We need an automatic welding head with its own wire feeder, for gas-shielded welding with consumable wire. The buyers are railway workshops that buy by tender. They hang the head on columns, gantries and carriages they already own and run long seams with it. Every figure we quote gets checked at acceptance, and their own fitters will look after the head for many years. Plan on 200 a year. It has to carry 630 A DC continuously and feed 1.6 mm solid wire at 12 m/min against a 250 N pull. Operators must be able to change to 2.0 mm at the machine with hand tools. The wire comes off a reel with a curve in it, up to 20 degrees off line. Soft copper coating scraped off the wire is their standing complaint.

The host machine offers a flat face with four M10 bolts on a 60 mm circle, and nothing may stand proud of that face. It also gives us 24 V DC for a 120 W drive, two 70 mm² welding cables with M10 lugs, gas, and cooling water at up to 4 bar, both in 6 mm hoses. Their stores hold M8 x 30 contact tips. The head must tilt at least 40 degrees each way, then stay put if the nozzle is knocked sideways with 150 N. Keep it within 250 mm wide, 220 deep and 520 high when upright and ready to weld, and under 10 kg. The lowest 25 mm must enter a 32 mm gap. The nozzle may touch the work without shorting, and the motor and host must be isolated from the welding circuit and pass a 500 V test.

We have an ordinary machine shop with sheet work, welding, brazing and painting. Outside we can get castings, mouldings, forgings, gears, heat treatment, grinding, plating, ceramics and the usual catalogue parts.

The designer's answer:

## What the brief asks of the head

Three cases set the sizes.

- **Feeding:** 250 N at 12 m/min is 50 W in the wire, all passed by friction.
- **A knock:** 150 N at the nozzle, 264 mm below the swivel, is 40 N m. The head's own weight adds less than 5 N m when tilted.
- **Heat and current:** 630 A without a pause, with the nozzle close to the arc.

The wire is live, so whatever touches it is live too. That decides where the insulation goes.

## One straight line from reel to arc

Stiff wire should not be pushed round bends. Straightener, rolls and torch therefore stand on one vertical line, 470 mm high.

| Choice | Taken | Rejected, and why |
|---|---|---|
| Rolls | Two driven pairs, which need about 130 N grip each | One pair needs about 260 N on the same short contact, and marks the coating more |
| Motor | Upright behind the rolls, on a worm gearbox | In line with the roll shafts, a 119 mm shell and some 50 mm of reducer bring the depth to about 240 mm; the limit is 220 |
| Cooling | Water round the torch's lower end | In air, a 28 mm nozzle has 0.0024 m² of outside surface; 100 W at 30 W/m²K asks for over 1,000 K |
| Insulation | Live feed housing, isolated at mount, motor and torch clamp | Isolating every roll, guide and straightener roller needs many more joints |
| Swivel lock | Two screws in the flange's rim | A central clamp bolt is covered by the host's face |

## Gripping and driving the wire

The rolls are 40 x 32 x 10 mm with two V grooves, one for 1.6 mm and one for 2.0 mm wire. Turning a roll over changes the size. The flanks stand 25 degrees from the radial line, so they multiply the grip by 1/sin 25° = 2.4.

The spring gives 140 N at its normal setting. It acts 160.5 mm from the arm's pivot and the rocker 73.5 mm, so the wire gets 305 N, shared by two pairs. At a friction of 0.2 they pull 2 x 305 x 2.4 x 0.2, about 290 N. Turning the knob raises the spring to about 420 N and the load on the wire to about 900 N.

| Feed drive | Needed | Given |
|---|---|---|
| Torque at pinion | 250 N x 0.020 m x 46/40 = 5.8 N m, about 6.1 with gear loss | 6.8 N m rated, 13.5 peak |
| Wire speed | 12 m/min | 100 rpm x 46/40 x π x 39.7 mm = 14.3 m/min |

The 46-tooth pinion drives both drive carriers, and each of those drives a pressure carrier. All four rolls pull. Each carrier has a bearing almost under the wire's line.

The roll pairs are 80 mm apart. Free 1.6 mm wire of that length buckles at about 100 N, while the upper pair can push 125 N. A centre guide leaves only 13 mm free on each side. Below the last pair 22 mm is free, good for about 1,300 N.

Swinging the knob forward carries its sleeve over a cam and frees the arm without losing the setting.

## Taking the curve out

Three grooved ball bearings bend the wire over a 35 mm span. Wire of 800 MPa yields at about 0.5 mm deflection. The middle roller can go 3.3 mm past touching and back off 1.7 mm.

The grooves are 0.5 mm deep with a radius of 1.0 mm, so both wires lie on the floor. At a radius of 0.8 mm they would be only 1.5 mm wide at the rim, and 2.0 mm wire would ride on their edges and be scraped.

## Cooling the end that has to stay slim

The nozzle is 28 mm across, so the water stays above it. A groove of 3 x 6 mm runs in the torch body round the diffuser's thread, closed by a brazed jacket. A baffle between inlet and outlet sends the water the long way round. An alumina bush insulates the nozzle and also leads its heat into the cooled body.

The narrowest copper between torch body and contact tip is the diffuser's neck at its cross holes: about 34 mm², or 18 A/mm². Over its 7.5 mm length that makes under 2 W. Two cables share 630 A at 4.5 A/mm², one lug on each face of the terminal.

## Keeping the welding circuit to itself

A 2 mm laminate plate parts housing and bracket. At every outer edge it reaches at least 6 mm past one of the two, which gives 8 mm of creepage or more. Laminate bushes isolate the screws, a laminate hub isolates the pinion from the motor shaft, and a laminate bush holds the torch in its clamp. The motor screws' heads lie about 2 mm from the live rocker and pinion, a gap that copper dust from the rolls could bridge. Each head therefore has a laminate cap with a 1 mm roof, bedded in silicone on its bush. The host's hoses must be insulating.

## Tilting and holding

A 30 mm pin welded to the bracket turns in the flange. Two M8 set screws, reached from above, press brass plugs onto its dovetail neck and draw the faces together. At 8 N m each screw pushes with about 5 kN. With friction of 0.15 on plugs, pin and faces this holds roughly 60 to 70 N m. A pin in a slot stops the swivel at 45 degrees each way.

## Materials and processes at 200 a year

At this volume machining from stock suits the accurate bores, which a casting would need machined anyway.

| Pieces | Material | Process and what it asks |
|---|---|---|
| Feed housing, pressure arm | Aluminium 6061-T6 | Milled; rounded pocket corners; steel would weigh 2.9 times as much |
| Bracket, clamp, guide holder | S235 | Milled bar; bracket welded |
| Socket plate | S235 | Laser-cut and bent, 3.5 mm inside radius |
| Carriers, pinion | 16MnCr5 | Turned, hobbed, hardened; carrier seats ground |
| Feed rolls | Tool steel O1 | Turned, hardened, ground grooves |
| Axles, rocker bolt, tension rod | 42CrMo4 | Turned |
| Neck, roller pins, small screws | 11SMnPb30 | Turned, zinc-plated |
| Rocker, straightener frame | C45 | Milled |
| Torch body, jacket, union stubs | Brass C360 | Turned, silver-brazed |
| Diffuser, tip, nozzle | Copper | Turned |
| Bushes, caps, hub, plates | Phenolic laminate | Turned or milled, loaded mainly in compression |
| Cover, knob, sleeve | Acetal | Machined |

Bought parts are the gearmotor, bearings, ceramic bush, liner, O-ring, retaining rings, plug, keys, dowels and fasteners.

## Cable and hoses

The motor's plug sits on the fixed flange, so the host's cable does not move with the head. A 7 mm cable hangs from it in a loop to the motor. One gas and two water tubes leave the torch to the rear and turn upward, ending in M12 x 1 unions.

## Putting it together and looking after it

1. Weld the bracket and pin, paint them, and fit them to the flange.
2. Bolt on the housing through its insulators, then the motor. Cap the motor's screws and fit the pinion.
3. Fit drive rolls, centre guide, arm with rocker, and knob.
4. Braze the torch and test it at 6 bar. Fit current block and clamp, then push the torch up through both.
5. Fit straightener and cover, and test the insulation at 500 V.

To change wire size, open the arm, draw the old wire out and take off the cover. Slide the drive rolls forward after their rings, then pull the rocker's clip and bolt, and take the rocker out for the other two. Turn all four over and fit a new tip. The 2.4 mm guides and the straightener's rollers stay; set the middle roller afresh.

## Check against the brief

| Target | Verdict |
|---|---|
| 250 N | To be tested: the drive has 6.8 N m for about 6.1, but the grip depends on friction |
| 12 m/min; 24 V, 120 W | Met: 14.3 m/min at the 120 W motor's rated speed; the host must supply its 6.5 A, and 13 A at the limit |
| 1.6 and 2.0 mm wire, hand tools | Change of size met; feeding 2.0 mm to be tested: the wire's radius is 1.0 mm and so is that of the straightener's grooves, so it lies on their floor |
| Coating, wire 20 degrees off line | Not met yet: the inlet's bore, 4 mm wide and 30 mm long, takes 1.6 mm wire under 5 degrees off line (2.4/30 = 0.08), and its edge scrapes anything steeper; to be tested once changed |
| 630 A continuous | To be tested in a heat run; the nozzle is estimated at 135 to 280 °C |
| Water at 4 bar | To be tested on each torch, at 6 bar |
| Host face, cables, hoses, M8 x 30 tips | Met: four M10 holes on 60 mm, all else at least 0.2 mm under the face; M10 terminal, tails for 6 mm hose, tip 10 + 20 mm long. Host bolts that enter more than 12 mm would jam the bracket, so the buyer must still confirm their length |
| Tilt 40 degrees | Met: 45 |
| 150 N knock | To be tested: at most 45 N m against an estimated 60 to 70 |
| 250 x 220 x 520 mm | Bare head inside it with latch and arm shut: 220 x 183 x 470. Not shown ready to weld: the host's plug, with 37 mm of depth left, its cables and hoses have to be laid out, and all measured again with guard and guide rollers |
| Under 10 kg | Estimated at 8 to 9 kg without guard and guide rollers; to be weighed with them |
| 32 mm gap | Met: 28 mm |
| Nozzle isolated; 500 V test | To be tested on each head |
| Many years with the buyers' own fitters | Not shown: the life of brushes, worm wheel, bearings and rolls has to be worked out, and a list of spares drawn up |

The weak spots are known. The roll gap is open at the front, so fingers can reach it. Housing, straightener, terminal and torch body are live during welding. Inside the bracket's bush holes only the plate's 2 mm separates housing and bracket, in a closed joint. The caps on the motor screws leave about 1 mm to the turning pinion, so the guard must keep spatter out too. There is no brake: worm friction slows the wire, and the controller would have to short the motor; that and the wire's run-on are still to be settled.

Two needs are still missed, and each asks for a change. The model below has neither yet, and both hold up its release:

1. Close the roll gap and cover all live metal above the nozzle with an insulating guard that only a tool opens. Its shape has to be worked out round the swinging arm and knob, the straightener's crank, the welding cables and the tubes.
2. Set guide rollers ahead of the inlet to bring the wire into line. They have 50 mm of height, and with the guard about 1 kg. Their places have to be worked out so that wire 20 degrees off line, to any side, clears the inlet's edge, and so has the bend that they give it.

design.py (build123d, millimetres) builds the pieces and their assembly, and ends with product, the parts list, where each made piece names the folder of its shop programs. Its other words: bodies: what moves as one, the first standing still; joins: how the copies of a body hold; joints: a tree, each at 0 in the pose drawn; after: joints that move first; holds_by: the pair that keeps a setting, or hand, or load; flexible: thin and springy; stops: copies that meet at the end of a range; couples: gears, screws, belts and cables; followers: pushed along until they touch; springs: their two ends; cables: drawn only; order: each copy with the way it comes from, and how far; show: about six seconds of the product at work; stands: false if it is held, hung or bolted down; mounted: what a wall, door or bench holds; comes_out: pulls right out; bends: pressed aside as the other moves; yearly: how many are made in a year; spec: the ratings, loads, sizes and flows of such a product; drives: what moves each axis; tools: tool points with their payload; unit: two parts of one bought reducer or screw. Part 1 of 3:

FILE: design.py
"""Automatic welding head: straightener, four-roll wire feeder, water-cooled torch and swivel mount."""

from math import acos, asin, atan2, cos, degrees, hypot, pi, radians, sin, sqrt, tan

from build123d import *

# The wire runs down the Z axis. Pairs of numbers are (diameter, length) unless their names say otherwise.

# General
WIRE_D, GUIDE_BORE = 1.6, 2.4
LEAD, EDGE = 0.5, 0.3  # chamfers: lead-ins, broken edges
SLIP, PRESS = 0.04, 0.03  # off a shaft that slides, onto a shaft that is pressed in
DOWEL_GRIP, DOWEL_PLAY = 0.02, 0.03  # reamers under and over a dowel's size
BRAZE_GAP = 0.1
RELIEF = 1.5  # width of a thread's undercut
CORNER = 6  # inside corners of deep pockets
DRIVE_Z = 264  # height of the pinion and the swivel; feeder heights count from it
CLEAR = {4: 4.5, 5: 5.5, 6: 6.6, 8: 9, 10: 10.5, 12: 13}
CLOSE = {4: 4.1, 6: 6.2}  # close clearance holes
CORE = {4: 3.3, 5: 4.2, 6: 5, 8: 6.8, 10: 8.5, 12: 10.3}  # tap drills
PITCH = {4: 0.7, 5: 0.8, 6: 1, 8: 1.25, 10: 1.5, 12: 1.75}
FINE = 1  # pitch of all fine threads

# Roll drive
MODULE, BACKLASH, PRESSURE_ANGLE = 1, 0.08, 20
ROLL_TEETH, PINION_TEETH = 40, 46
ROLL_D, ROLL_BORE, ROLL_W = 40, 32, 10  # standard 40 x 32 x 10 feed roll, turned over for its second wire
ROLL_GAP, ROLL_Z = 0.4, 40
ROLL_X = (ROLL_D + ROLL_GAP) / 2
GROOVE_FLANK, SECOND_WIRE, ROLL_Y = 25, 2, ROLL_W / 4  # two ground V grooves that wedge the wire, the front one on its line
SHIFT = 0.1  # the roll gears are cut large: they mesh across the gap, and still have backlash when it is shut
PINION_X = ROLL_X - sqrt((MODULE * ((ROLL_TEETH + PINION_TEETH) / 2 + SHIFT)) ** 2 - ROLL_Z**2)
GEAR_Y, GEAR_BACK = 9, 17
CARRIER_FRONT, CARRIER_COLLAR, CARRIER_BORE, ROOT_R = -7.4, 36, 19.5, 0.5
ROLL_BEARING, FRONT_BEARING_Y = (10, 22, 6), -4  # 6900
BACK_BEARING_Y, BEARING_SEAT = GEAR_BACK - ROLL_BEARING[2], ROLL_BEARING[1] - 0.01  # M7 seat
SEAT_SPARE, SPACER_COLLAR = 0.4, (19, 3)  # only the back bearing meets a shoulder; the front one goes in until it meets the spacer
ROLL_KEY, KEY_SEAT, ROLL_KEYWAY = (3, 8), 1.8, 17.4  # DIN 6885 key 3 x 3 x 8
RING_GROOVE, RING, ROLL_LEAD = (31.2, 0.8), (35.4, 0.64), 0.8
LAND_D, LAND = 13.5, 0.5  # lands that touch only a bearing's inner ring
AXLE_HEAD, AXLE_M, AXLE_PILOT, AXLE_SOCKET = 18, 6, 1.5, (5, 4)  # the axles are set with thread lock at 6 N m
DRIVE_AXLE_END, PRESSURE_AXLE_END = 31.5, 25.5
PINION_Y, PINION_BACK, PINION_RECESS, PINION_HEX, PINION_HEX_R = 10, 19, (30, 3), 26, 3.5
HUB_Y, HUB_D, HUB_CORNERS, HUB_CUP, HUB_FLOOR, HUB_END = 11, 25, 28.2, 18.5, 20, 33
HUB_FLATS, HUB_LEAD = PINION_HEX - 0.3, (HUB_CORNERS - HUB_D) / 2  # the flange centres the gear, and the hexagon leaves a bond line for epoxy
HUB_GROOVE, HUB_RING = (23.9, 1.3), (30, 1.2)  # DIN 471 ring for a 25 mm shaft
DRIVER_Y, DRIVER_D, DRIVER_HEX, DRIVER_HEX_R = 22, 19.9, 18, 2.1  # steel sleeve that takes the key's load
SHAFT_D, SHAFT_SHOULDER, SHAFT_KEY, SHAFT_KEY_Y, KEYWAY = 12, 42, (4, 16), 31, 7.8  # DIN 6885 key 4 x 4 x 16

# Feed housing and cover
BACK, FLOOR, RIM_Y, WALL_Y, LEDGE_Y, BOSS_Y = 32, 26.5, -8, -13.5, 1, -19
HALF, STEP_Z, END_Z, WALL_Z = 100, 96, 76, 68.5
LEFT_X, EDGE_X, BOSS_X, STEP_X, BLOCK_X, SLOPE_X, WALL_X, RIGHT_X = -26, -20, 7, 27, 35, 54, 72, 78
RIM, SLOPE_Z = 4.5, 77
GUIDE_D, SET_SCREW_Z = 11, 87.5
AXLE_BOSS_D = 20
GUARD_X, GUARD_Z, POST_X = (43, 49), 64, (36, 59)  # rib that keeps fingers from the gears, with the centre guide's post
HOLDER_Z, HOLDER_W, HOLDER_T, HOLDER_PIN, HOLDER_PINS = 11, 9, 7, (4, 16), (40, 55)  # two dowels set the guide on the wire's line
HOLDER_SCREW_X = sum(HOLDER_PINS) / 2
CENTRE_GUIDE, CENTRE_GUIDE_HALF, CENTRE_GUIDE_ENTRY, CENTRE_GUIDE_EXIT = 5, 27, 3.6, 2.6  # past its 60 degree cone the bore only widens
PIVOT_X, PIVOT_Z, PIVOT_D = -29, -73.5, 6
LUG_R, LUG_Z, LUG_X, LUG_GAP, LUG_GAP_X, SIDE_PLAY = 6, -82.5, -19, (4, 15), -27, 0.15
ROD_X, ROD_Y, ROD_Z, ROD_PIN_D, ROD_SLOT, ROD_SLOT_END = -15, 12, 87, 5, 8.6, 24
COVER_Y, COVER_LEFT, COVER_RIGHT, COVER_NOSE_Z, COVER_WALL = -19.5, 1.5, 49, 63, 3
COVER_SCREW_X, COVER_SCREW_Z, COVER_SCREW_HEAD, COVER_SCREW_L, COVER_SCREW_SLOT = 26, 82.5, (20, 12), 22, (2, 2)
MOTOR_PILOT, MOTOR_PCD, MOTOR_BUSH_D, MOTOR_BORE = 32, 50, 9, 28
MOTOR_HOLES = 3
COVER_HOLE, HOLDER_HOLE, HOLDER_PIN_HOLE = (13, 17), (11, 14), (10, 12)  # depths of thread or fit, and of core
MOTOR_RING, MOTOR_BUSH_FLANGE, MOTOR_CAP_T = (64, 4), (15, 2), 1

# Pressure arm, rocker and knob
ARM_LEFT, ARM_RIGHT, ARM_FRONT, ARM_BACK, CHEEK = -48, -22, -11, 29, 3
ARM_TOP, ARM_KNEE, ARM_SHOULDER, FINGER_LEFT, FINGER_RIGHT = 70.5, -63, 72, -43.5, -33
WEB_X, HEEL_X, POCKET_Z = -43, -38, 64
RAMP_X, RAMP_Y, RAMP_R = -26, 5, 25  # the finger's whole front is a cam that lifts the sleeve 0.9 mm and lets it down on its seat
LUG_FRONT, LUG_BACK = ARM_FRONT + CHEEK + SIDE_PLAY, ARM_BACK - CHEEK - SIDE_PLAY  # of what lies between the arm's cheeks
ARM_END_R = ARM_RIGHT - PIVOT_X
ROCKER_X, ROCKER_BORE, ROCKER_LEFT, ROCKER_HEEL, ROCKER_WAIST, ROCKER_END = -36.5, 8, -42.5, 15, 22, 10
ROCKER_HUB, ROCKER_BOLT_END, HEAD_SINK, HEAD_ROOM = (14, 20), 36, 0.8, (13.2, 1.3)  # a hexagon recess keeps the bolt from turning
CLIP_Y, CLIP_HOLE, CLIP_WIRE, CLIP_EYE, CLIP_L = 31.6, 1.8, 1.6, 3.5, 16  # with this clip pulled, bolt and rocker come out by hand for a change of rolls
ROD_EYE, ROD_D, ROD_SHOULDER, ROD_L, ROD_THREAD = 12, 8, 27, 86, 26
SLEEVE, SLEEVE_BORE, SLEEVE_FLOOR = (25, 45), 19, 12  # the floor guides the sleeve on the rod
KNOB_X, KNOB, KNOB_SKIRT, KNOB_DEPTH, FLUTES, FLUTE_D, FLUTE_DEPTH = -75, (32, 43), 28, 40, 12, 4.76, 1
INSERT, INSERT_FLANGE, INSERT_BARREL, INSERT_THREAD = (12, 10), (22, 2), (11, 9), 12
SPRING_WIRE, SPRING_D, SPRING_COILS, SPRING_FREE = 2.8, 18, 8, 52  # 22 N/mm: 140 N as set
SPRING_X = FINGER_LEFT - SLEEVE_FLOOR
SPRING_L = SPRING_X - (KNOB_X - KNOB_SKIRT + INSERT_FLANGE[1])

# Mount
PLATE_T, PLATE_Y, PLATE_Z = 2, (-20, 26), (-84, 78)  # it overhangs the faces that it parts, for 8 mm of creepage
BAR_W, BAR_T, BRACKET_TOP, BRACKET_BOTTOM, FOOT_X = 40, 10, 336, 148, 35
BRACKET_X = RIGHT_X + PLATE_T
FLANGE_X = BRACKET_X + BAR_T
BOLT_Z, BUTTON_HEAD, BUTTON_SHANK, BUTTON_HOLE = 50, (22, 6), (12, 10), 12.1  # insulating bushes, which also locate the housing on the bracket
BUTTON_FLOOR, NUT_FLANGE, NUT_BARREL, SHANK_ROOM, SCREW_ROOM = 2, (18, 2.5), (8.5, 11), 2.5, (14.5, 5)  # steel nuts in them, for M6 screws at 6 N m
CAP_T = BUTTON_HEAD[1] - BUTTON_FLOOR - NUT_FLANGE[1]
FLANGE, FLANGE_PCD, FLANGE_HOLES, FLANGE_HOLE_WAY = (80, 12), 60, 4, 45  # M10 holes for the host machine; nothing stands out of the back face
SWIVEL_D, SWIVEL_HEAD, SWIVEL_NECK, NECK_FLANK = 30, (34, 4), (2, 7.5), 25  # 30 H8/f7 pivot with a dovetail neck
LOCK_Z, LOCK_WAYS, LOCK_SCREW, LOCK_THREAD, PLUG_D = 5.5, (72, 108), (8, 16), 20, 6.35  # two set screws at 8 N m press brass plugs on the neck and hold 70 N m
KEEPER, KEEPER_BOSS, KEEPER_ROOM, KEEPER_SINK = (36, 1.5), (16, 3), (36.4, 2), 13.5  # the washer keeps the slackened head on the flange
KEEPER_Z = FLANGE[1] - KEEPER_ROOM[1] + 0.1
SWIVEL_END, KEEPER_SEAT = KEEPER_Z - 0.3, KEEPER_Z - KEEPER_BOSS[1]
SWIVEL, STOP_R, STOP_PIN, STOP_SLOT, STOP_DEPTH = 45, 21, (4, 12), 5, 4
STOP_SWEEP = SWIVEL - degrees((STOP_SLOT - STOP_PIN[0]) / 2 / STOP_R)
TONGUE_Y, TONGUE_W, TONGUE_SINK, TONGUE_SCREW, SHEET, BEND_R = 25, 28, 0.2, (32, 7), 3.04, 3.5  # bracket of the motor socket
SOCKET_Y, SOCKET_OFFSET, SOCKET_M = 130, 24, 16  # the socket faces back; its cable's loop stays clear of the swinging head

# Torch, from the nozzle's mouth up
NOZZLE_D, NOZZLE_TIP, NOZZLE_MOUTH, NOZZLE_CONE, NOZZLE_BORE = 28, 18.5, 16, 14, 18
JACKET_Z, JACKET, BODY_NECK = 30, (31, 20.5), (28, 3.5)
JACKET_BORE, CHAMBER = 25, (19, 6)  # the water runs in a groove of the body, round the diffuser's thread
INSULATOR_FLANGE = (30, 2.5)
INSULATOR_M, INSULATOR_L, INSULATOR_LIP, NOZZLE_THREAD, NOZZLE_M, NOZZLE_INSERT = 25, 10.5, 1.5, 9, 18, (20.6, 7)
CEMENT_GAP = 0.3  # onto the ceramic's bore: room for the cement and for the scatter of firing
NOZZLE_TOP = JACKET_Z - INSULATOR_FLANGE[1]
BODY_Z = JACKET_Z + JACKET[1] + BODY_NECK[1]
PLENUM, DIFFUSER_M, DIFFUSER_THREAD = (15, 7.5), 12, 11.5
BODY_RING, BARREL_D, COLLAR_Z, COLLAR_D, BODY_FLANGE_Z, BODY_FLANGE_D = (31, 3), 26, 95, 29, 108, 49
STEM_D, STEM_TOP, GAS_BORE, GAS_BORE_TOP, GUIDE_FOOT = 22, 163, 8, 118, 150
BUSH_Z, BUSH_D, TORCH_FLATS = 115.5, 34, 36
TORCH_PIN, TORCH_PIN_X, TORCH_PIN_ROOM, DIMPLE = (4, 12), -20, 5, (8.2, 2)  # a dowel keys the body to the bush, and the set screw in its dimple the bush to the clamp
CLAMP_Z, CLAMP, CLAMP_ARM, CLAMP_END, CLAMP_BOLT_X = 123, (50, 16), 25, 60, 47
CLAMP_TOP = CLAMP_Z + CLAMP[1]
CUP, CUP_FLANGE, CUP_BORE, SPACER_SPIGOT = (20, 11), (24, 1), (16.5, 9), 12
BLOCK_Z, BLOCK_D, BLOCK_R, BLOCK_Y, BLOCK_FLAT = 143, 40, 42.5, (-10, 16), (16, 5.5)
BLOCK_MIDDLE = (BLOCK_Z + STEM_TOP) / 2
SLIT_Y, SLIT, BLOCK_SCREW_X = 6, 1.6, -33
# The terminal takes two 70 mm2 M10 lugs (DIN 46235), one on each face. They point to the mount, and the steps keep them from turning.
TERMINAL_R, TERMINAL_W, TERMINAL_T, TERMINAL_WAY, TERMINAL_STEP_Y = 49, 24, 10, 65, 32
BLOCK_PIN, BLOCK_PIN_R, BLOCK_PIN_ROOM = (6, 28), 24, 9  # a dowel keys the block to the feed housing
DIFFUSER_COLLAR, DIFFUSER_NECK, DIFFUSER_L, DIFFUSER_FLATS = 8, 10.4, 25, (16, 5)
GAS_HOLE, GAS_HOLE_Z, JETS, JET_PCD = 2, 13.5, 6, 12.8
TIP, TIP_M, TIP_THREAD, TIP_BORE, TIP_ENTRY, TIP_FLATS = (10, 20), 8, 10, 1.8, 5, (8, 14)  # M8 x 30 contact tip
DIFFUSER_Z = JACKET_Z - DIFFUSER_COLLAR
LINER_D, LINER_TOP, LINER_SEAL = 4.5, 186, (7, 2)
OUTLET_CONE_Z, OUTLET_TOP, OUTLET_TIP = 191, 202, 6
TUBE_D, TUBE_WALL, TUBE_RISER, TUBE_R, TUBE_BEND, TUBE_SOCKET = 7.94, 1, 15, 28, 78, 8
GAS_Z, GAS_R, GAS_WAY, GAS_LEG = 85, 9, 90, 19
WATER_Z, WATER_R, WATER_WAYS, WATER_LEG = 39, 11.5, (GAS_WAY + 25, GAS_WAY - 25), 16.3
BAFFLE, BAFFLE_T, BAFFLE_R, BAFFLE_SLOT = (3.4, 9), 1.52, 9, 1.59  # stands in a slot and parts the water inlet from the outlet
UNION_M, STUB_HEX, STUB_THREAD, STUB_SOCKET, STUB_BORE, SEAT_CONE = 12, (14, 14.5), 12.5, 6, 5.5, 9.5  # M12 x 1 union, 60 degree cone
UNION_NUT, UNION_LIP, UNION_GAP = (17, 16), 3, 3
TAIL_D, TAIL_BORE, TAIL_COLLAR, TAIL_L, BARBS, BARB_L = 8, 4.5, (10.6, 3), 27, 4, 5  # for 6 mm hose

# Straightener
FRAME_Z, FRAME_HALF, FRAME_FLANGE = 410, 37, 3
FRAME_Y, FRAME_BACK, FRAME_NOSE, FRAME_LEFT, FRAME_RIGHT, FRAME_EAR, FRAME_TOP_X = 5, 13, -11, -17.5, 27.5, -20, 14
RIB_BACK, RIB_HALF, NUT_POCKET = 20, 7.5, (19, 8.1, 6)
ROLLER, ROLLER_GROOVE, ROLLER_Z = (8, 24, 8), 0.5, 17.5
ROLLER_X = ROLLER[1] / 2 - ROLLER_GROOVE + WIRE_D / 2
ROLLER_LAND, ROLLER_HEAD, ROLLER_PIN_END, ROLLER_PIN_SLOT = 12, (12, 2.5), 23, (1.6, 1.5)
SLIDE_FLATS, SLIDE_TRAVEL, ADJUST_Y, ADJUST_M, ADJUST_JOURNAL = 9, 5, 14, 5, 8
SLIDE_PLAY, SLIDE_COLLAR, SLIDE_TAIL, ADJUST_LAND = 0.1, 3, 18, (11, 0.5)
SLIDE_BACK_OFF = -ROLLER_X - ROLLER_LAND / 2 - FRAME_EAR
WHEEL, WHEEL_BORE, ADJUST_HEAD, CRANK_PIN = (17, 4), 4, 13, (3, 12)
CRANK_SPIGOT = (2, 3.8)  # the crank pin is pressed in up to its shoulder
CRANK_R = WHEEL[0] / 2 - 1.5 * CRANK_SPIGOT[0]  # far enough from the rim for the press fit
WHEEL_PIN, WHEEL_PIN_WAY = (1, 8), 1.5  # the cross pin is driven in through a wider hole in the rim
WHEEL_PIN_SINK = (WHEEL[0] - WHEEL_PIN[1]) / 2
FRAME_M, NECK_HEX, NECK_COLLAR, NECK_END, NECK_NOSE, NECK_THROAT = 10, (17, 5.5), 18, 28, (7, 6), -19.5
INLET, INLET_HEX, INLET_BORE = (10, 15.5), (13, 5.5), 4
HEIGHT = 470

# Gearmotor, bought whole
WORM_RATIO, WORM_OFFSET, WORM_D, MOTOR_Y, MOTOR_Z = 30, 25, 12.4, 71, 313
SHELL, SHELL_BORE, TIE_R = (74, 119), 68, 30
CASE_X, CASE_Y, CASE_HALF, CASE_WALL, CASE_COVER, CASE_FLANGE = (-53, 30), (48, 87), 27, 4, 8, 7
CASE_FACE, CASE_PILOT, CASE_BORE = BACK + MOTOR_RING[1], (36, 2), 26
CASE_SCREWS = [(x, z) for x in (CASE_X[0] - 1.5, CASE_X[1] + 1.5) for z in (22, -13)]
STACK, STACK_Z, SLOTS, COMMUTATOR, BRUSH_Z = (50, 55), 22, 12, (22, 16), 97
CASE_NECK, GUSSET_R, GUSSET_WAY = 61, 35, 203
GROMMET_WAY, CABLE_D, CORE_D, CORE_LIFT = 45, 7, 2.4, 1.3
CABLE_R, CORE_R, LOOP_R = 23, 8, 36  # the unscreened cable and its cores bend at over three diameters
SUPPRESSOR_X, BRUSH_W, CHOKE, CHOKE_Y, CAPACITOR, CAPACITOR_Y, LEG_D = 20, 6, (6, 10), 5, (4, 6), 12, 0.8

UP = (Align.CENTER, Align.CENTER, Align.MIN)
DOWN = (Align.CENTER, Align.CENTER, Align.MAX)


def section(*corners):
    """Half section about Z through corners (diameter, z); a third number chamfers that corner."""
    points = []
    for before, corner, after in zip(corners[-1:] + corners[:-1], corners, corners[1:] + corners[:1]):
        a, here, b = (Vector(c[0] / 2, c[1]) for c in (before, corner, after))
        points += [here + (other - here).normalized() * corner[2] for other in (a, b)] if corner[2:] else [here]
    with BuildSketch(Plane.XZ) as sketch:
        Polygon(*points, align=None)
    return sketch.sketch


def outline(plane, *corners):
    """Polygon on a plane through corners (u, v); a third number rounds that corner."""
    with BuildSketch(plane) as sketch:
        Polygon(*[corner[:2] for corner in corners], align=None)
        for u, v, radius in (corner for corner in corners if corner[2:]):
            fillet(sketch.vertices().sort_by_distance((u, v, 0))[0], radius)
    return sketch.sketch


def mirrored(*corners):
    """The corners reflected in the first axis, in the order that carries an outline on."""
    return [(u, -v, *radius) for u, v, *radius in reversed(corners)]


def front(y, x=0, z=0):
    """The plane at depth y that faces the operator; its axes are X and Z."""
    return Plane((x, y, z), x_dir=(1, 0, 0), z_dir=(0, -1, 0))


def side(x, y=0, z=0, way=1):
    """The plane at x that faces the mount (way 1) or the knob (way -1); its second axis is Z."""
    return Plane((x, y, z), x_dir=(0, way, 0), z_dir=(way, 0, 0))


def radial(radius, angle, z):
    """The plane at that radius and height that faces away from the Z axis; its second axis is Z."""
    return Plane((*polar(radius, angle), z), x_dir=polar(1, angle + 90), z_dir=polar(1, angle))


def polar(radius, angle):
    return radius * cos(radians(angle)), radius * sin(radians(angle))


def bolt_circle(d, count, start=0):
    return [polar(d / 2, start + 360 * k / count) for k in range(count)]


def mouths(part, d):
    """The edges where a bore of that diameter comes out."""
    return part.edges().filter_by(GeomType.CIRCLE).filter_by(lambda edge: abs(2 * edge.radius - d) < 0.001)


def undercut(d, z, way, pitch=FINE):
    """Section corners from a shoulder at z through the undercut to the start of a male thread."""
    root = d - 1.4 * pitch
    return [(root, z), (root, z + way * RELIEF), (d, z + way * (RELIEF + 0.7 * pitch))]


def socket_hole(af, depth, z):
    """Section corners of the drilled hole that a hexagon socket is broached in, from its point up to z."""
    floor = z - depth - 1.5
    return [(0, floor - af / 2 / tan(radians(59))), (af, floor), (af, z)]


def cone_depth(wide, narrow):
    """Length of a 60 degree cone between two diameters."""
    return (wide - narrow) / 2 / tan(radians(30))


def hexagon(af, z):
    with BuildSketch(Plane.XY.offset(z)) as sketch:
        RegularPolygon(af / 2, 6, major_radius=False)
    return sketch.sketch


def rounded_hexagon(af, radius, z):
    with BuildSketch(Plane.XY.offset(z)) as sketch:
        RegularPolygon(af / 2, 6, major_radius=False)
        fillet(sketch.vertices(), radius)
    return sketch.sketch


def spanner_flats(af, z, count=6):
    """What is milled away round a hexagon or a pair of flats; the flats of a pair face Y."""
    with BuildSketch(Plane.XY.offset(z)) as sketch:
        with PolarLocations(af, count, start_angle=90):
            Rectangle(af, 2 * af)
    return sketch.sketch


def over_corners(af):
    """Diameter that a hexagon is turned to; it leaves the corners slightly blunt."""
    return round(1.13 * af, 1)


def gear(teeth, y, shift=0):
    """Involute spur gear with a tooth on +X, at depth y along a roll axis."""
    pitch_r = MODULE * teeth / 2
    base_r, thickness = pitch_r * cos(radians(PRESSURE_ANGLE)), MODULE * (pi / 2 + 2 * shift * tan(radians(PRESSURE_ANGLE))) - BACKLASH
    tip_r, form_r, root_r = (pitch_r + (shift + height) * MODULE for height in (1, -0.85, -1.25))

    def involute(r):
        return degrees(tan(acos(base_r / r)) - acos(base_r / r))

    def flank(r, tooth, way):
        half = degrees(thickness / 2 / pitch_r) + involute(pitch_r) - involute(r)
        return polar(r, 360 * tooth / teeth + way * half)

    with BuildSketch(Plane.XY.offset(-y)) as sketch:
        with BuildLine():
            for k in range(teeth):
                ThreePointArc(flank(form_r, k, -1), flank(pitch_r, k, -1), flank(tip_r, k, -1))
                ThreePointArc(flank(tip_r, k, -1), polar(tip_r, 360 * k / teeth), flank(tip_r, k, 1))
                ThreePointArc(flank(tip_r, k, 1), flank(pitch_r, k, 1), flank(form_r, k, 1))
                ThreePointArc(flank(form_r, k, 1), polar(root_r, 360 * (k + 0.5) / teeth), flank(form_r, k + 1, -1))
        make_face()
    return sketch.sketch


# Mount


def neck_radius(z):
    """Radius of the swivel pin's dovetail flank."""
    return (SWIVEL_D - SLIP) / 2 - (SWIVEL_NECK[1] - z) * tan(radians(NECK_FLANK))


PLUG_R = FLANGE[0] / 2 - LOCK_SCREW[1]
PLUG_L = PLUG_R - neck_radius(LOCK_Z)


def make_swivel_flange():
    (d, t), (room, depth) = FLANGE, KEEPER_ROOM
    with BuildPart() as part:
        revolve(section((SWIVEL_D, 0, EDGE), (d, 0, LEAD), (d, t, LEAD), (room, t, EDGE), (room, t - depth), (SWIVEL_D, t - depth)), Axis.Z)
        with PolarLocations(FLANGE_PCD / 2, FLANGE_HOLES, start_angle=FLANGE_HOLE_WAY):
            Hole(10 / 2)
        with BuildSketch():  # the slot that ends the swivel's travel
            SlotArc(Edge.make_circle(STOP_R, start_angle=270 - STOP_SWEEP, end_angle=270 + STOP_SWEEP), STOP_SLOT)
        extrude(amount=STOP_DEPTH, mode=Mode.SUBTRACT)
        with Locations(*[radial(d / 2, way, LOCK_Z) for way in LOCK_WAYS]):
            CounterBoreHole(CORE[LOCK_SCREW[0]] / 2, LOCK_SCREW[0] / 2, LOCK_THREAD, d / 2)
        half = TONGUE_W / 2 + 0.2
        extrude(outline(Plane.XY.offset(t), (d, half), (TONGUE_Y, half, 3.5), (TONGUE_Y, -half, 3.5), (d, -half)), -SHEET - TONGUE_SINK, mode=Mode.SUBTRACT)
        with Locations(*[(TONGUE_SCREW[0], way * TONGUE_SCREW[1]) for way in (1, -1)]):
            Hole(4 / 2)
    return part.part


def make_swivel_pin():
    head, journal, shoulder = SWIVEL_HEAD[0], SWIVEL_D - SLIP, SWIVEL_HEAD[1] - BAR_T
    (near, far), pilot = SWIVEL_NECK, KEEPER_BOSS[0]
    with BuildPart() as part:
        revolve(section((6, -BAR_T), (head, -BAR_T, 2.5), (head, shoulder, EDGE), (journal, shoulder), (journal, near), (2 * neck_radius(near), near), (journal, far),
                        (journal, SWIVEL_END, LEAD), (pilot, SWIVEL_END), (pilot, KEEPER_SEAT), (6, KEEPER_SEAT)), Axis.Z)
    return part.part


def make_swivel_plug():  # its bevel lies on the pin's neck, and draws the bracket against the flange
    with BuildPart() as part:
        Cylinder(PLUG_D / 2, PLUG_L + PLUG_D, align=DOWN)
        split(bisect_by=Plane((0, 0, -PLUG_L), z_dir=(0, -sin(radians(NECK_FLANK)), cos(radians(NECK_FLANK)))))
    return part.part


def make_swivel_washer():  # its boss is screwed down in the pin, and its rim runs clear
    (d, t), boss, foot = KEEPER, KEEPER_BOSS[0] - 0.1, -KEEPER_BOSS[1]
    with BuildPart() as part:
        revolve(section((0, foot), (boss, foot, LEAD), (boss, 0), (d, 0), (d, t, EDGE), (0, t)), Axis.Z)
        with Locations((0, 0, t)):
            CounterSinkHole(CLEAR[6] / 2, KEEPER_SINK / 2, counter_sink_angle=90)
    return part.part


def make_bracket_upright():
    with BuildPart() as part:
        with Locations((0, (BRACKET_TOP + BRACKET_BOTTOM) / 2 - DRIVE_Z)):
            Box(BAR_W, BRACKET_TOP - BRACKET_BOTTOM, BAR_T, align=DOWN)
        CounterBoreHole(SWIVEL_D / 2, SWIVEL_HEAD[0] / 2 + 0.2, SWIVEL_HEAD[1])
        chamfer(mouths(part, SWIVEL_HEAD[0] + 0.4).sort_by(Axis.Z)[-1], EDGE)
        with Locations((0, BOLT_Z), (0, -BOLT_Z)):
            CounterBoreHole(CLEAR[6] / 2, BUTTON_HOLE / 2, SHANK_ROOM)
        with Locations((0, BOLT_Z, -BAR_T), (0, -BOLT_Z, -BAR_T)):
            Cylinder(SCREW_ROOM[0] / 2, SCREW_ROOM[1], align=UP, mode=Mode.SUBTRACT)
        with Locations((0, -STOP_R)):
            Hole((STOP_PIN[0] - DOWEL_GRIP) / 2)
    return part.part


def make_bracket_foot():
    with BuildPart() as part:
        with Locations(((FOOT_X + BRACKET_X) / 2 - CLAMP_BOLT_X, 0)):
            Box(BRACKET_X - FOOT_X, BAR_W, BAR_T, align=UP)
        Hole(8 / 2)
    return part.part


def make_socket_plate():
    half, root, inner = TONGUE_W / 2, TONGUE_Y + 0.2, SOCKET_Y - SHEET
    end = -SOCKET_OFFSET - half
    with BuildPart() as part:
        extrude(outline(Plane.XZ, (root, 0), (SOCKET_Y, 0, BEND_R + SHEET), (SOCKET_Y, end), (inner, end), (inner, -SHEET, BEND_R), (root, -SHEET)), half, both=True)
        fillet(part.edges().filter_by(Axis.Z).group_by(Axis.X)[0] + part.edges().filter_by(Axis.X).group_by(Axis.Z)[0], 3.5)
        with Locations(side(SOCKET_Y, 0, -SOCKET_OFFSET)):
            Hole(SOCKET_M / 2 + 0.2)
        with Locations(*[(TONGUE_SCREW[0], way * TONGUE_SCREW[1]) for way in (1, -1)]):
            CounterSinkHole(CLEAR[4] / 2, 9 / 2, counter_sink_angle=90)
    return part.part


def make_insulating_plate():
    with BuildPart() as part:
        with BuildSketch():
            with Locations((sum(PLATE_Y) / 2, sum(PLATE_Z) / 2)):
                RectangleRounded(PLATE_Y[1] - PLATE_Y[0], PLATE_Z[1] - PLATE_Z[0], 4)
            with Locations((0, BOLT_Z), (0, -BOLT_Z)):
                Circle(BUTTON_HOLE / 2, mode=Mode.SUBTRACT)
        extrude(amount=PLATE_T)
    return part.part


def make_insulating_bush():
    (head, t), (shank, length), room, bore = BUTTON_HEAD, BUTTON_SHANK, NUT_FLANGE[0] + 0.1, NUT_BARREL[0]
    with BuildPart() as part:
        revolve(section((room, -t), (head, -t, LEAD), (head, 0), (shank, 0), (shank, length, LEAD), (bore, length), (bore, -BUTTON_FLOOR), (room, -BUTTON_FLOOR)), Axis.Z)
    return part.part


def make_sleeve_nut():  # knurled
    (flange, t), barrel, length = NUT_FLANGE, NUT_BARREL[0] + PRESS, NUT_BARREL[1]
    with BuildPart() as part:
        revolve(section((6, -t), (flange, -t, EDGE), (flange, 0, EDGE), (barrel, 0), (barrel, length, LEAD), (6, length)), Axis.Z)
    return part.part


def make_insulating_cap():  # covers the nut, which is one metal with the host machine
    with BuildPart() as part:
        revolve(section((0, 0), (NUT_FLANGE[0], 0), (NUT_FLANGE[0], CAP_T, EDGE), (0, CAP_T)), Axis.Z)
    return part.part


def make_torch_clamp():
    d, t = CLAMP
    half = CLAMP_ARM / 2
    with BuildPart() as part:
        with BuildSketch() as plan:
            Circle(d / 2)
            add(outline(Plane.XY, (0, -half), (CLAMP_END, -half, CORNER), (CLAMP_END, half, CORNER), (0, half)))
            fillet(plan.vertices().filter_by_position(Axis.X, 1, d / 2), CORNER)
        extrude(amount=t)
        Hole(BUSH_D / 2)
        chamfer(mouths(part, BUSH_D), EDGE)
        with Locations(Plane((CLAMP_BOLT_X, 0, 0), z_dir=(0, 0, -1))):
            CounterBoreHole(SPACER_SPIGOT / 2 + 0.1, CUP[0] / 2 + 0.1, CUP[1])
        with Locations(front(-d / 2, z=t / 2)):
            Hole(8 / 2, d / 2)
    return part.part


def make_clamp_spacer():
    t, spigot = BRACKET_BOTTOM - CLAMP_TOP, CLAMP[1] - CUP[1] - 0.5
    with BuildPart() as part:
        revolve(section((CLEAR[8], -spigot), (SPACER_SPIGOT, -spigot, EDGE), (SPACER_SPIGOT, 0), (CLAMP_ARM, 0), (CLAMP_ARM, t), (CLEAR[8], t)), Axis.Z)
    return part.part


def make_clamp_cup():
    (d, depth), (flange, t), (bore, bore_depth) = CUP, CUP_FLANGE, CUP_BORE
    mouth, lip = -t - 0.1, -0.1  # the floor bears, the flange stands just clear
    with BuildPart() as part:
        revolve(section((bore, mouth), (flange, mouth), (flange, lip), (d, lip), (d, depth, LEAD), (CLEAR[8], depth), (CLEAR[8], bore_depth - t), (bore, bore_depth - t)), Axis.Z)
    return part.part


# Feeder

CHEEK_ROOM = [(EDGE_X, PIVOT_Z + 15), (ARM_LEFT, PIVOT_Z + 15), (ARM_LEFT, -HALF), (LEFT_X, -HALF), (LEFT_X, LUG_Z), (EDGE_X, LUG_Z, 4)]  # behind the lugs, for the arm's rear cheek


def make_feed_housing():
    lug_left, lug_top = PIVOT_X - LUG_R, PIVOT_Z + LUG_R
    shoulder = [(RIGHT_X, SLOPE_Z), (SLOPE_X, STEP_Z), (STEP_X + HALF - STEP_Z, STEP_Z, CORNER), (STEP_X, HALF)]
    inside = [(BLOCK_X, END_Z, 3), (BLOCK_X, STEP_Z - RIM, CORNER), (SLOPE_X - 1.5, STEP_Z - RIM, CORNER), (WALL_X, SLOPE_Z - 1, CORNER)]
    top_left = [(EDGE_X, HALF), (LEFT_X, HALF - 7), (LEFT_X, END_Z + EDGE_X - LEFT_X)]
    lug = [(lug_left, lug_top, LUG_R), (lug_left, LUG_Z)]
    bottom_left = [(LEFT_X, 7 - HALF), (EDGE_X, -HALF)]
    with BuildPart() as part:
        # back plate, with the end blocks' outline
        plate = outline(front(BACK), *shoulder, *top_left, (EDGE_X, END_Z, CORNER), (EDGE_X, LUG_Z, 4), (LEFT_X, LUG_Z), *bottom_left, *mirrored(*shoulder))
        extrude(plate, BACK - FLOOR, dir=(0, -1, 0))
        # rim, right wall and guide bosses
        rim = [*shoulder, (-BOSS_X, HALF), (-BOSS_X, END_Z), *inside]
        extrude(outline(front(FLOOR), *rim, *mirrored(*rim)), FLOOR - RIM_Y, dir=(0, -1, 0))
        with BuildSketch(front(RIM_Y)):
            with Locations(((WALL_X + RIGHT_X) / 2, 0)):
                Rectangle(RIGHT_X - WALL_X, 2 * WALL_Z)
        extrude(amount=RIM_Y - WALL_Y)
        with BuildSketch(front(RIM_Y)):
            with GridLocations(0, HALF + END_Z, 1, 2):
                Rectangle(2 * BOSS_X, HALF - END_Z)
        extrude(amount=RIM_Y - BOSS_Y)
        # ledges left of the wire; the lower one carries the arm's lug
        extrude(outline(front(FLOOR), (-BOSS_X, HALF), *top_left, (EDGE_X, END_Z), (-BOSS_X, END_Z)), FLOOR - LEDGE_Y, dir=(0, -1, 0))
        ledge = outline(front(FLOOR), (0, -END_Z), (-BOSS_X - 3, -END_Z, CORNER), (LUG_X, lug_top), *lug, (LEFT_X, LUG_Z, CORNER), *bottom_left, (0, -HALF))
        extrude(ledge, FLOOR - LEDGE_Y, dir=(0, -1, 0))
        extrude(outline(front(FLOOR), *CHEEK_ROOM), FLOOR - LUG_BACK, dir=(0, -1, 0), mode=Mode.SUBTRACT)
        extrude(outline(front(LEDGE_Y), (LUG_X, lug_top), *lug, (LUG_X, LUG_Z)), LEDGE_Y - LUG_FRONT, dir=(0, -1, 0))
        # bosses for the drive axles, and the guard rib with the centre guide's post
        with Locations(*[front(FLOOR, ROLL_X, z) for z in (ROLL_Z, -ROLL_Z)]):
            Cylinder(AXLE_BOSS_D / 2, FLOOR - GEAR_BACK - LAND, align=UP)
            Cylinder(LAND_D / 2, FLOOR - GEAR_BACK, align=UP)
        (near, far), low, high = GUARD_X, HOLDER_Z - HOLDER_W / 2, HOLDER_Z + HOLDER_W / 2
        guard = outline(front(FLOOR), (near, GUARD_Z, 2), (near, high, CORNER), (POST_X[0], high, 0.5), (POST_X[0], low, 0.5), (near, low, CORNER), (near, -GUARD_Z, 2),
                        (far, -GUARD_Z, 2), (far, low, CORNER), (POST_X[1], low, 2), (POST_X[1], high, 2), (far, high, CORNER), (far, GUARD_Z, 2))
        extrude(guard, FLOOR - HOLDER_T / 2, dir=(0, -1, 0))
        # the tension rod's slot, its empty twin at the foot, and the gap between the lugs
        with BuildSketch(side(-BOSS_X)):
            with Locations((0, ROD_Z), (0, -ROD_Z)):
                SlotOverall(2 * ROD_SLOT_END, ROD_SLOT)
        extrude(amount=lug_left, mode=Mode.SUBTRACT)
        with Locations((LUG_GAP_X, sum(LUG_GAP) / 2, PIVOT_Z)):
            Box(2 * LUG_R, LUG_GAP[1] - LUG_GAP[0], 2 * (PIVOT_Z + ROD_Z), align=(Align.MAX, Align.CENTER, Align.CENTER), mode=Mode.SUBTRACT)
        # holes along the roll shafts
        with Locations(*[front(GEAR_BACK, ROLL_X, z) for z in (ROLL_Z, -ROLL_Z)]):
            CounterBoreHole(AXLE_M / 2, ROLL_BEARING[0] / 2, AXLE_PILOT)
        with Locations(front(FLOOR, PINION_X)):
            Hole(MOTOR_PILOT / 2)
            with PolarLocations(MOTOR_PCD / 2, MOTOR_HOLES):
                Hole(MOTOR_BUSH_D / 2 + 0.1)
        with Locations(front(0, PIVOT_X, PIVOT_Z)):
            Hole((PIVOT_D - DOWEL_GRIP) / 2)
        with Locations(*[front(RIM_Y, COVER_SCREW_X, z) for z in (COVER_SCREW_Z, -COVER_SCREW_Z)]):
            Hole(6 / 2, COVER_HOLE[0])
            Hole(CORE[6] / 2, COVER_HOLE[1])
        with Locations(front(HOLDER_T / 2, HOLDER_SCREW_X, HOLDER_Z)):
            Hole(4 / 2, HOLDER_HOLE[0])
            Hole(CORE[4] / 2, HOLDER_HOLE[1])
        with Locations(*[front(HOLDER_T / 2, x, HOLDER_Z) for x in HOLDER_PINS]):
            Hole((HOLDER_PIN[0] - DOWEL_GRIP) / 2, HOLDER_PIN_HOLE[0])
            Hole(HOLDER_PIN[0] / 2 - 0.1, HOLDER_PIN_HOLE[1])
        with Locations(*[front(BOSS_Y, 0, z) for z in (SET_SCREW_Z, -SET_SCREW_Z)]):
            Hole(6 / 2, -BOSS_Y)
        # holes along the wire and through the wall
        Hole(GUIDE_D / 2)
        chamfer(mouths(part, GUIDE_D).filter_by(lambda edge: abs(edge.center().Z) > STEP_Z), LEAD)
        chamfer(mouths(part, MOTOR_PILOT).sort_by(Axis.Y)[-1], EDGE)
        with Locations((ROD_X, ROD_Y, HALF)):
            Hole((ROD_PIN_D - DOWEL_GRIP) / 2, HALF - END_Z)
        with Locations(*[side(RIGHT_X, 0, z) for z in (BOLT_Z, -BOLT_Z)]):
            Hole(BUTTON_HOLE / 2, RIGHT_X - WALL_X)
        with Locations(Plane((*polar(BLOCK_PIN_R, TERMINAL_WAY), -HALF), z_dir=(0, 0, -1))):
            CounterSinkHole(CLOSE[BLOCK_PIN[0]] / 2, CLOSE[BLOCK_PIN[0]] / 2 + LEAD, BLOCK_PIN_ROOM, 90)
    return part.part


def make_roll_cover():
    t, edge = RIM_Y - COVER_Y, BOSS_X + 1
    upper = [(COVER_RIGHT, STEP_Z), (STEP_X + 2, STEP_Z, 3.5), (STEP_X - 1, HALF), (edge, HALF), (edge, END_Z, CORNER), (COVER_LEFT, COVER_NOSE_Z)]
    hollow = [(COVER_RIGHT - COVER_WALL, END_Z - 3, CORNER), (edge + 2, END_Z - 3, CORNER), (COVER_LEFT + COVER_WALL, COVER_NOSE_Z - 1, CORNER)]
    with BuildPart() as part:
        extrude(outline(Plane.XY, *upper, *mirrored(*upper)), t, dir=(0, 0, 1))
        extrude(outline(Plane.XY, *hollow, *mirrored(*hollow)), t - COVER_WALL, dir=(0, 0, 1), mode=Mode.SUBTRACT)
        with Locations((COVER_SCREW_X, COVER_SCREW_Z), (COVER_SCREW_X, -COVER_SCREW_Z)):
            Hole(CLEAR[6] / 2)
    return part.part


def make_cover_screw():
    d, t = COVER_SCREW_HEAD
    with BuildPart() as part:
        revolve(section((0, t), (d, t, LEAD), (d, 0, EDGE), (6, 0), (6, -COVER_SCREW_L, 0.7), (0, -COVER_SCREW_L)), Axis.Z)
        with Locations((0, 0, t)):
            Box(d, *COVER_SCREW_SLOT, align=DOWN, mode=Mode.SUBTRACT)
    return part.part


def make_motor_insulator():
    d, t = MOTOR_RING
    spigot, nose, bore, recess = MOTOR_PILOT - SLIP, BACK - FLOOR - 0.5, MOTOR_BORE, CASE_PILOT[1] + 0.2 - t
    with BuildPart() as part:
        revolve(section((bore, nose), (spigot, nose, LEAD), (spigot, 0), (d, 0, EDGE), (d, -t, EDGE), (CASE_PILOT[0], -t, EDGE), (CASE_PILOT[0], recess), (bore, recess)), Axis.Z)
        with PolarLocations(MOTOR_PCD / 2, MOTOR_HOLES):
            Hole(MOTOR_BUSH_D / 2 + 0.1)
    return part.part


def make_motor_bush():
    (flange, t), end = MOTOR_BUSH_FLANGE, FLOOR - BACK - MOTOR_RING[1] / 2
    with BuildPart() as part:
        revolve(section((CLOSE[6], t), (flange, t, EDGE), (flange, 0), (MOTOR_BUSH_D, 0), (MOTOR_BUSH_D, end, EDGE), (CLOSE[6], end)), Axis.Z)
    return part.part


def make_motor_screw_cap():  # keeps the rolls' copper dust off the screw, which is one metal with the motor
    d, (collar, rim), (head, height, _) = MOTOR_BUSH_FLANGE[0], MOTOR_SCREW_COLLAR, BUTTON[MOTOR_SCREW[0]]
    collar, rim, head, height = collar + 0.1, rim + 0.1, head + 0.3, height + 0.1
    top = height + MOTOR_CAP_T
    with BuildPart() as part:
        revolve(section((0, height), (head, height), (head, rim), (collar, rim), (collar, 0), (d, 0), (d, top, EDGE), (0, top)), Axis.Z)
    return part.part


def make_pinion():
    with BuildPart() as part:
        extrude(gear(PINION_TEETH, PINION_BACK), PINION_BACK - PINION_Y)
        with Locations((0, 0, -PINION_Y)):
            Hole(PINION_RECESS[0] / 2, PINION_RECESS[1])
        fillet(mouths(part, PINION_RECESS[0]).sort_by(Axis.Z)[0], ROOT_R)
        extrude(rounded_hexagon(PINION_HEX, PINION_HEX_R, -PINION_BACK), PINION_BACK - PINION_Y, mode=Mode.SUBTRACT)
    return part.part


def make_pinion_hub():  # insulates the gear from the motor, between two hexagons
    flange, seat, bore = PINION_RECESS[0] - 0.1, -PINION_Y - PINION_RECESS[1], SHAFT_D + 0.2
    groove, groove_end = HUB_GROOVE[0], -PINION_BACK - HUB_GROOVE[1]
    with BuildPart() as part:
        revolve(section((HUB_CUP, -HUB_Y, EDGE), (flange, -HUB_Y, EDGE), (flange, seat, LEAD), (HUB_CORNERS, seat), (HUB_CORNERS, -PINION_BACK, HUB_LEAD), (groove, -PINION_BACK), (groove, groove_end),
                        (HUB_D, groove_end), (HUB_D, -HUB_END, LEAD), (bore, -HUB_END), (bore, -HUB_FLOOR), (HUB_CUP, -HUB_FLOOR)), Axis.Z)
        extrude(spanner_flats(HUB_FLATS, seat), -PINION_BACK - seat, mode=Mode.SUBTRACT)
        extrude(rounded_hexagon(DRIVER_HEX, DRIVER_HEX_R, -HUB_END), HUB_END - DRIVER_Y, mode=Mode.SUBTRACT)
    return part.part


def make_pinion_sleeve():
    with BuildPart() as part:
        revolve(section((SHAFT_D, -DRIVER_Y), (DRIVER_D, -DRIVER_Y, LEAD), (DRIVER_D, -SHAFT_SHOULDER, LEAD), (SHAFT_D, -SHAFT_SHOULDER, EDGE)), Axis.Z)
        extrude(spanner_flats(DRIVER_HEX - 0.1, -DRIVER_Y), DRIVER_Y - HUB_END - 0.5, mode=Mode.SUBTRACT)
        with Locations((0, 0, -SHAFT_SHOULDER)):
            Box(KEYWAY, SHAFT_KEY[0], SHAFT_SHOULDER - DRIVER_Y, align=(Align.MIN, Align.CENTER, Align.MIN), mode=Mode.SUBTRACT)
    return part.part


def make_roll_carrier():
    hub, face, seat, width = ROLL_BORE - SLIP, ROLL_W / 2 - ROLL_Y, BEARING_SEAT, ROLL_BEARING[2]
    groove, groove_top = RING_GROOVE[0], face + RING_GROOVE[1]
    with BuildPart() as part:
        extrude(gear(ROLL_TEETH, GEAR_BACK, SHIFT), GEAR_BACK - GEAR_Y)
        revolve(section((0, -GEAR_Y), (CARRIER_COLLAR, -GEAR_Y), (CARRIER_COLLAR, face - ROLL_W), (hub, face - ROLL_W), (hub, face), (groove, face), (groove, groove_top),
                        (hub, groove_top), (hub, -CARRIER_FRONT, EDGE), (0, -CARRIER_FRONT)), Axis.Z)
        fillet(mouths(part, hub).sort_by(Axis.Z)[0], ROOT_R)
        front_seat = -FRONT_BEARING_Y - width - SEAT_SPARE
        revolve(section((0, -CARRIER_FRONT), (seat + 2 * LEAD, -CARRIER_FRONT), (seat, -CARRIER_FRONT - LEAD), (seat, front_seat), (CARRIER_BORE, front_seat), (CARRIER_BORE, -BACK_BEARING_Y),
                        (seat, -BACK_BEARING_Y), (seat, LEAD - GEAR_BACK), (seat + 2 * LEAD, -GEAR_BACK), (0, -GEAR_BACK)), Axis.Z, mode=Mode.SUBTRACT)
        with BuildSketch(side(ROLL_BORE / 2 - KEY_SEAT, 0, -ROLL_Y)):
            SlotOverall(ROLL_KEY[1], ROLL_KEY[0], rotation=90)
        extrude(amount=KEY_SEAT, mode=Mode.SUBTRACT)
    return part.part


def wire_groove(wire, z):
    """Section corners of the V groove at z that grips that wire."""
    slope = tan(radians(GROOVE_FLANK))
    mouth = wire / 2 / cos(radians(GROOVE_FLANK)) - ROLL_GAP / 2 * slope
    floor = mouth - wire / 2 * slope
    return [(ROLL_D, z - mouth), (ROLL_D - wire, z - floor), (ROLL_D - wire, z + floor), (ROLL_D, z + mouth)]


ROLL_GROOVES = [wire_groove(SECOND_WIRE, -ROLL_Y), wire_groove(WIRE_D, ROLL_Y)]


def make_feed_roll():
    face = ROLL_W / 2
    with BuildPart() as part:
        revolve(section((ROLL_BORE, -face, ROLL_LEAD), (ROLL_D, -face, LEAD), *ROLL_GROOVES[0], *ROLL_GROOVES[1], (ROLL_D, face, LEAD), (ROLL_BORE, face, ROLL_LEAD)), Axis.Z)
        Box(ROLL_KEYWAY, ROLL_KEY[0], ROLL_W, align=(Align.MIN, Align.CENTER, Align.CENTER), mode=Mode.SUBTRACT)
    return part.part


def roll_axle(end):
    shank, top, seat, step = ROLL_BEARING[0] - 0.01, -CARRIER_FRONT, -FRONT_BEARING_Y, 0.5 - GEAR_BACK - AXLE_PILOT
    with BuildPart() as part:
        revolve(section(*socket_hole(*AXLE_SOCKET, top), (AXLE_HEAD, top, LEAD), (AXLE_HEAD, seat + LAND), (LAND_D, seat + LAND), (LAND_D, seat), (shank, seat), (shank, step, EDGE),
                        *undercut(AXLE_M, step, -1), (AXLE_M, -end, 0.7), (0, -end)), Axis.Z)
        extrude(hexagon(AXLE_SOCKET[0], top), -AXLE_SOCKET[1], mode=Mode.SUBTRACT)
    return part.part


def make_drive_axle():
    return roll_axle(DRIVE_AXLE_END)


def make_pressure_axle():
    return roll_axle(PRESSURE_AXLE_END)


def make_bearing_spacer():  # its collar centres it in the carrier until the axle is in
    bore, length = ROLL_BEARING[0] + 0.2, BACK_BEARING_Y - FRONT_BEARING_Y - ROLL_BEARING[2]
    collar, low, high = SPACER_COLLAR[0], (length - SPACER_COLLAR[1]) / 2, (length + SPACER_COLLAR[1]) / 2
    with BuildPart() as part:
        revolve(section((bore, 0, EDGE), (LAND_D, 0), (LAND_D, low), (collar, low, EDGE), (collar, high, EDGE), (LAND_D, high), (LAND_D, length), (bore, length, EDGE)), Axis.Z)
    return part.part


def make_centre_guide():
    shank, collar, step, end = CENTRE_GUIDE - SLIP, CENTRE_GUIDE + 1, HOLDER_Z + HOLDER_W / 2, CENTRE_GUIDE_HALF
    with BuildPart() as part:
        revolve(section((CENTRE_GUIDE_ENTRY, end), (4.4, end), (collar, end - 5), (collar, step), (shank, step), (shank, 3 - end), (3.6, -end), (CENTRE_GUIDE_EXIT, -end),
                        (CENTRE_GUIDE_EXIT, 0), (GUIDE_BORE, 0), (GUIDE_BORE, end - cone_depth(CENTRE_GUIDE_ENTRY, GUIDE_BORE))), Axis.Z)
    return part.part


def make_guide_holder():
    left, right = 0.5 - HOLDER_W / 2, POST_X[1]
    with BuildPart() as part:
        with BuildSketch(front(HOLDER_T / 2)):
            with Locations(((left + right) / 2, 0)):
                RectangleRounded(right - left, HOLDER_W, 1)
        extrude(amount=HOLDER_T)
        Hole(CENTRE_GUIDE / 2)
        with Locations(front(0, HOLDER_SCREW_X)):
            Hole(CLEAR[4] / 2)
        with Locations(*[front(0, x) for x in HOLDER_PINS]):
            Hole((HOLDER_PIN[0] + DOWEL_PLAY) / 2)
    return part.part


def make_outlet_guide():
    d, top, cone, bore, seat = GUIDE_D - SLIP, OUTLET_TOP - GUIDE_FOOT, OUTLET_CONE_Z - GUIDE_FOOT, LINER_D + 0.2, LINER_TOP - GUIDE_FOOT
    with BuildPart() as part:
        revolve(section((bore, 0), (d, 0, LEAD), (d, cone), (OUTLET_TIP, top), (GUIDE_BORE, top, 0.8), (GUIDE_BORE, seat), (bore, seat)), Axis.Z)
    return part.part


# Pressure mechanism

KNEE = (ARM_LEFT - PIVOT_X, ARM_KNEE - PIVOT_Z)
HEEL_NORMAL = degrees(atan2(KNEE[1], KNEE[0]) + acos(ARM_END_R / hypot(*KNEE)))  # the slope from the knee touches the round end
HEEL = (HEEL_X - PIVOT_X, (ARM_END_R - (HEEL_X - PIVOT_X) * cos(radians(HEEL_NORMAL))) / sin(radians(HEEL_NORMAL)))
ARM_OPENS = round(degrees(acos(LUG_R / hypot(*HEEL)) + atan2(HEEL[1], -HEEL[0])), 1)  # until the heel meets the lug

def make_pressure_arm():
    touch = Vector(PIVOT_X, PIVOT_Z) + polar(ARM_END_R, HEEL_NORMAL)
    inner = (ARM_FRONT + CHEEK, ARM_BACK - CHEEK)
    with BuildPart() as part:
        with BuildSketch(front(ARM_BACK)):
            add(outline(Plane.XY, (ARM_RIGHT, PIVOT_Z), (ARM_RIGHT, ARM_SHOULDER), (FINGER_RIGHT, ARM_SHOULDER + ARM_RIGHT - FINGER_RIGHT, CORNER), (FINGER_RIGHT, HALF),
                        (FINGER_LEFT, HALF), (FINGER_LEFT, ARM_TOP), (ARM_LEFT, ARM_TOP), (ARM_LEFT, ARM_KNEE), (touch.X, touch.Y)))
            with Locations((PIVOT_X, PIVOT_Z)):
                Circle(ARM_END_R)
        extrude(amount=ARM_BACK - ARM_FRONT)
        with BuildSketch(side(WEB_X, sum(inner) / 2)):
            RectangleRounded(inner[1] - inner[0], 2 * POCKET_Z, CORNER)
        extrude(amount=ARM_RIGHT - WEB_X, mode=Mode.SUBTRACT)
        extrude(outline(side(HEEL_X), (inner[0], 0), (inner[0], -HALF), (inner[1], -HALF), (inner[1], 0)), ARM_RIGHT - HEEL_X, dir=(1, 0, 0), mode=Mode.SUBTRACT)
        with BuildSketch(Plane.XY.offset(ARM_TOP)):
            with BuildLine():
                Polyline((FINGER_LEFT, RAMP_Y), (FINGER_LEFT, ARM_FRONT), (RAMP_X, ARM_FRONT))
                RadiusArc((RAMP_X, ARM_FRONT), (FINGER_LEFT, RAMP_Y), RAMP_R)
            make_face()
        extrude(amount=HALF - ARM_TOP, dir=(0, 0, 1), mode=Mode.SUBTRACT)
        with BuildSketch(side(ARM_LEFT, ARM_FRONT, ROD_Z)):
            SlotOverall(2 * (ROD_Y + ROD_D / 2 - ARM_FRONT), ROD_SLOT)
        extrude(amount=ARM_RIGHT - ARM_LEFT, mode=Mode.SUBTRACT)
        with Locations(front(ARM_FRONT, PIVOT_X, PIVOT_Z)):
            Hole((PIVOT_D + DOWEL_PLAY) / 2)
        with Locations(front(ARM_FRONT, ROCKER_X)):
            Hole(ROCKER_BORE / 2)
        extrude(front(ARM_FRONT, ROCKER_X) * rounded_hexagon(*HEAD_ROOM, 0), HEAD_SINK, dir=(0, 1, 0), mode=Mode.SUBTRACT)
    return part.part


def make_rocker():
    end = ROLL_Z + ROCKER_END
    upper = [(ARM_RIGHT, ROCKER_WAIST, 8), (ROCKER_END - ROLL_X, ROLL_Z - 8, 6), (ROCKER_END - ROLL_X, end, 8), (-ROLL_X - 9, end, 8), (ROCKER_LEFT, ROCKER_HEEL)]
    with BuildPart() as part:
        extrude(outline(front(LUG_BACK), *upper, *mirrored(*upper)), LUG_BACK - GEAR_BACK - LAND, dir=(0, -1, 0))
        with BuildSketch(front(LUG_BACK, ROCKER_LEFT + ROCKER_HUB[0] / 2)):
            RectangleRounded(*ROCKER_HUB, 3)
        extrude(amount=LUG_BACK - LUG_FRONT)
        with Locations(*[front(GEAR_BACK, -ROLL_X, z) for z in (ROLL_Z, -ROLL_Z)]):
            Cylinder(LAND_D / 2, LAND, align=DOWN)
            CounterBoreHole(AXLE_M / 2, ROLL_BEARING[0] / 2, AXLE_PILOT)
        with Locations(front(0, ROCKER_X)):
            Hole(ROCKER_BORE / 2)
    return part.part


def make_rocker_bolt():
    shank, end = ROCKER_BORE - SLIP, ARM_FRONT - ROCKER_BOLT_END
    af, head = HEX[8]
    with BuildPart() as part:
        revolve(section((0, head), (af - 1, head), (over_corners(af), head - 0.8), (over_corners(af), -HEAD_SINK), (shank, -HEAD_SINK), (shank, end, 0.8), (0, end)), Axis.Z)
        extrude(spanner_flats(af, -HEAD_SINK), head + HEAD_SINK, mode=Mode.SUBTRACT)
        with Locations(front(0, z=ARM_FRONT - CLIP_Y)):
            Hole(CLIP_HOLE / 2)
    return part.part


def make_tension_rod():
    half, shank = ROD_EYE / 2, 6
    with BuildPart() as part:
        revolve(section((0, -half), (ROD_EYE, -half, 2), (ROD_EYE, half, 1), (ROD_D, half), (ROD_D, ROD_SHOULDER, EDGE), (shank, ROD_SHOULDER), (shank, ROD_L, 0.7), (0, ROD_L)), Axis.Z)
        extrude(spanner_flats(ROD_D + 0.2, -half, 2), ROD_EYE, mode=Mode.SUBTRACT)
        with Locations(front(0)):
            Hole((ROD_PIN_D + 0.1) / 2)
    return part.part


def make_spring_sleeve():
    d, length = SLEEVE
    with BuildPart() as part:
        revolve(section((CLOSE[6], 0), (d, 0, 1), (d, length, LEAD), (SLEEVE_BORE, length, LEAD), (SLEEVE_BORE, SLEEVE_FLOOR), (CLOSE[6], SLEEVE_FLOOR)), Axis.Z)
    return part.part


def make_pressure_spring():
    with BuildPart() as part:
        Cylinder(SPRING_D / 2, SPRING_L, align=UP)
        Hole(SPRING_D / 2 - SPRING_WIRE)
    return part.part


def make_pressure_knob():
    (d, length), skirt = KNOB, SLEEVE[0] + 0.4
    with BuildPart() as part:
        revolve(section((skirt, 0, LEAD), (d, 0, LEAD), (d, length - 2), (d - 2.5, length), (0, length), (0, KNOB_DEPTH), (INSERT[0], KNOB_DEPTH), (INSERT[0], KNOB_SKIRT, LEAD), (skirt, KNOB_SKIRT)), Axis.Z)
        with PolarLocations(d / 2 - FLUTE_DEPTH + FLUTE_D / 2, FLUTES):
            Hole(FLUTE_D / 2)
    return part.part


INSERT_NOSE = -INSERT_FLANGE[1] - INSERT_BARREL[1]


def make_knob_insert():  # knurled; its barrel reaches into the spring
    (d, length), (flange, t), barrel, thread_end = INSERT, INSERT_FLANGE, INSERT_BARREL[0], INSERT_NOSE + INSERT_THREAD
    with BuildPart() as part:
        revolve(section((6, INSERT_NOSE), (barrel, INSERT_NOSE, 1), (barrel, -t), (flange, -t, EDGE), (flange, 0, EDGE), (d + PRESS, 0), (d + PRESS, length, LEAD), (CLEAR[6], length),
                        (CLEAR[6], thread_end), (6, thread_end)), Axis.Z)
    return part.part


# Straightener

SLOT_END = -ROLLER_X - SLIDE_BACK_OFF + SLIDE_TRAVEL + ROLLER_LAND / 2
FRAME_THREAD = FRAME_FLANGE + 5.5
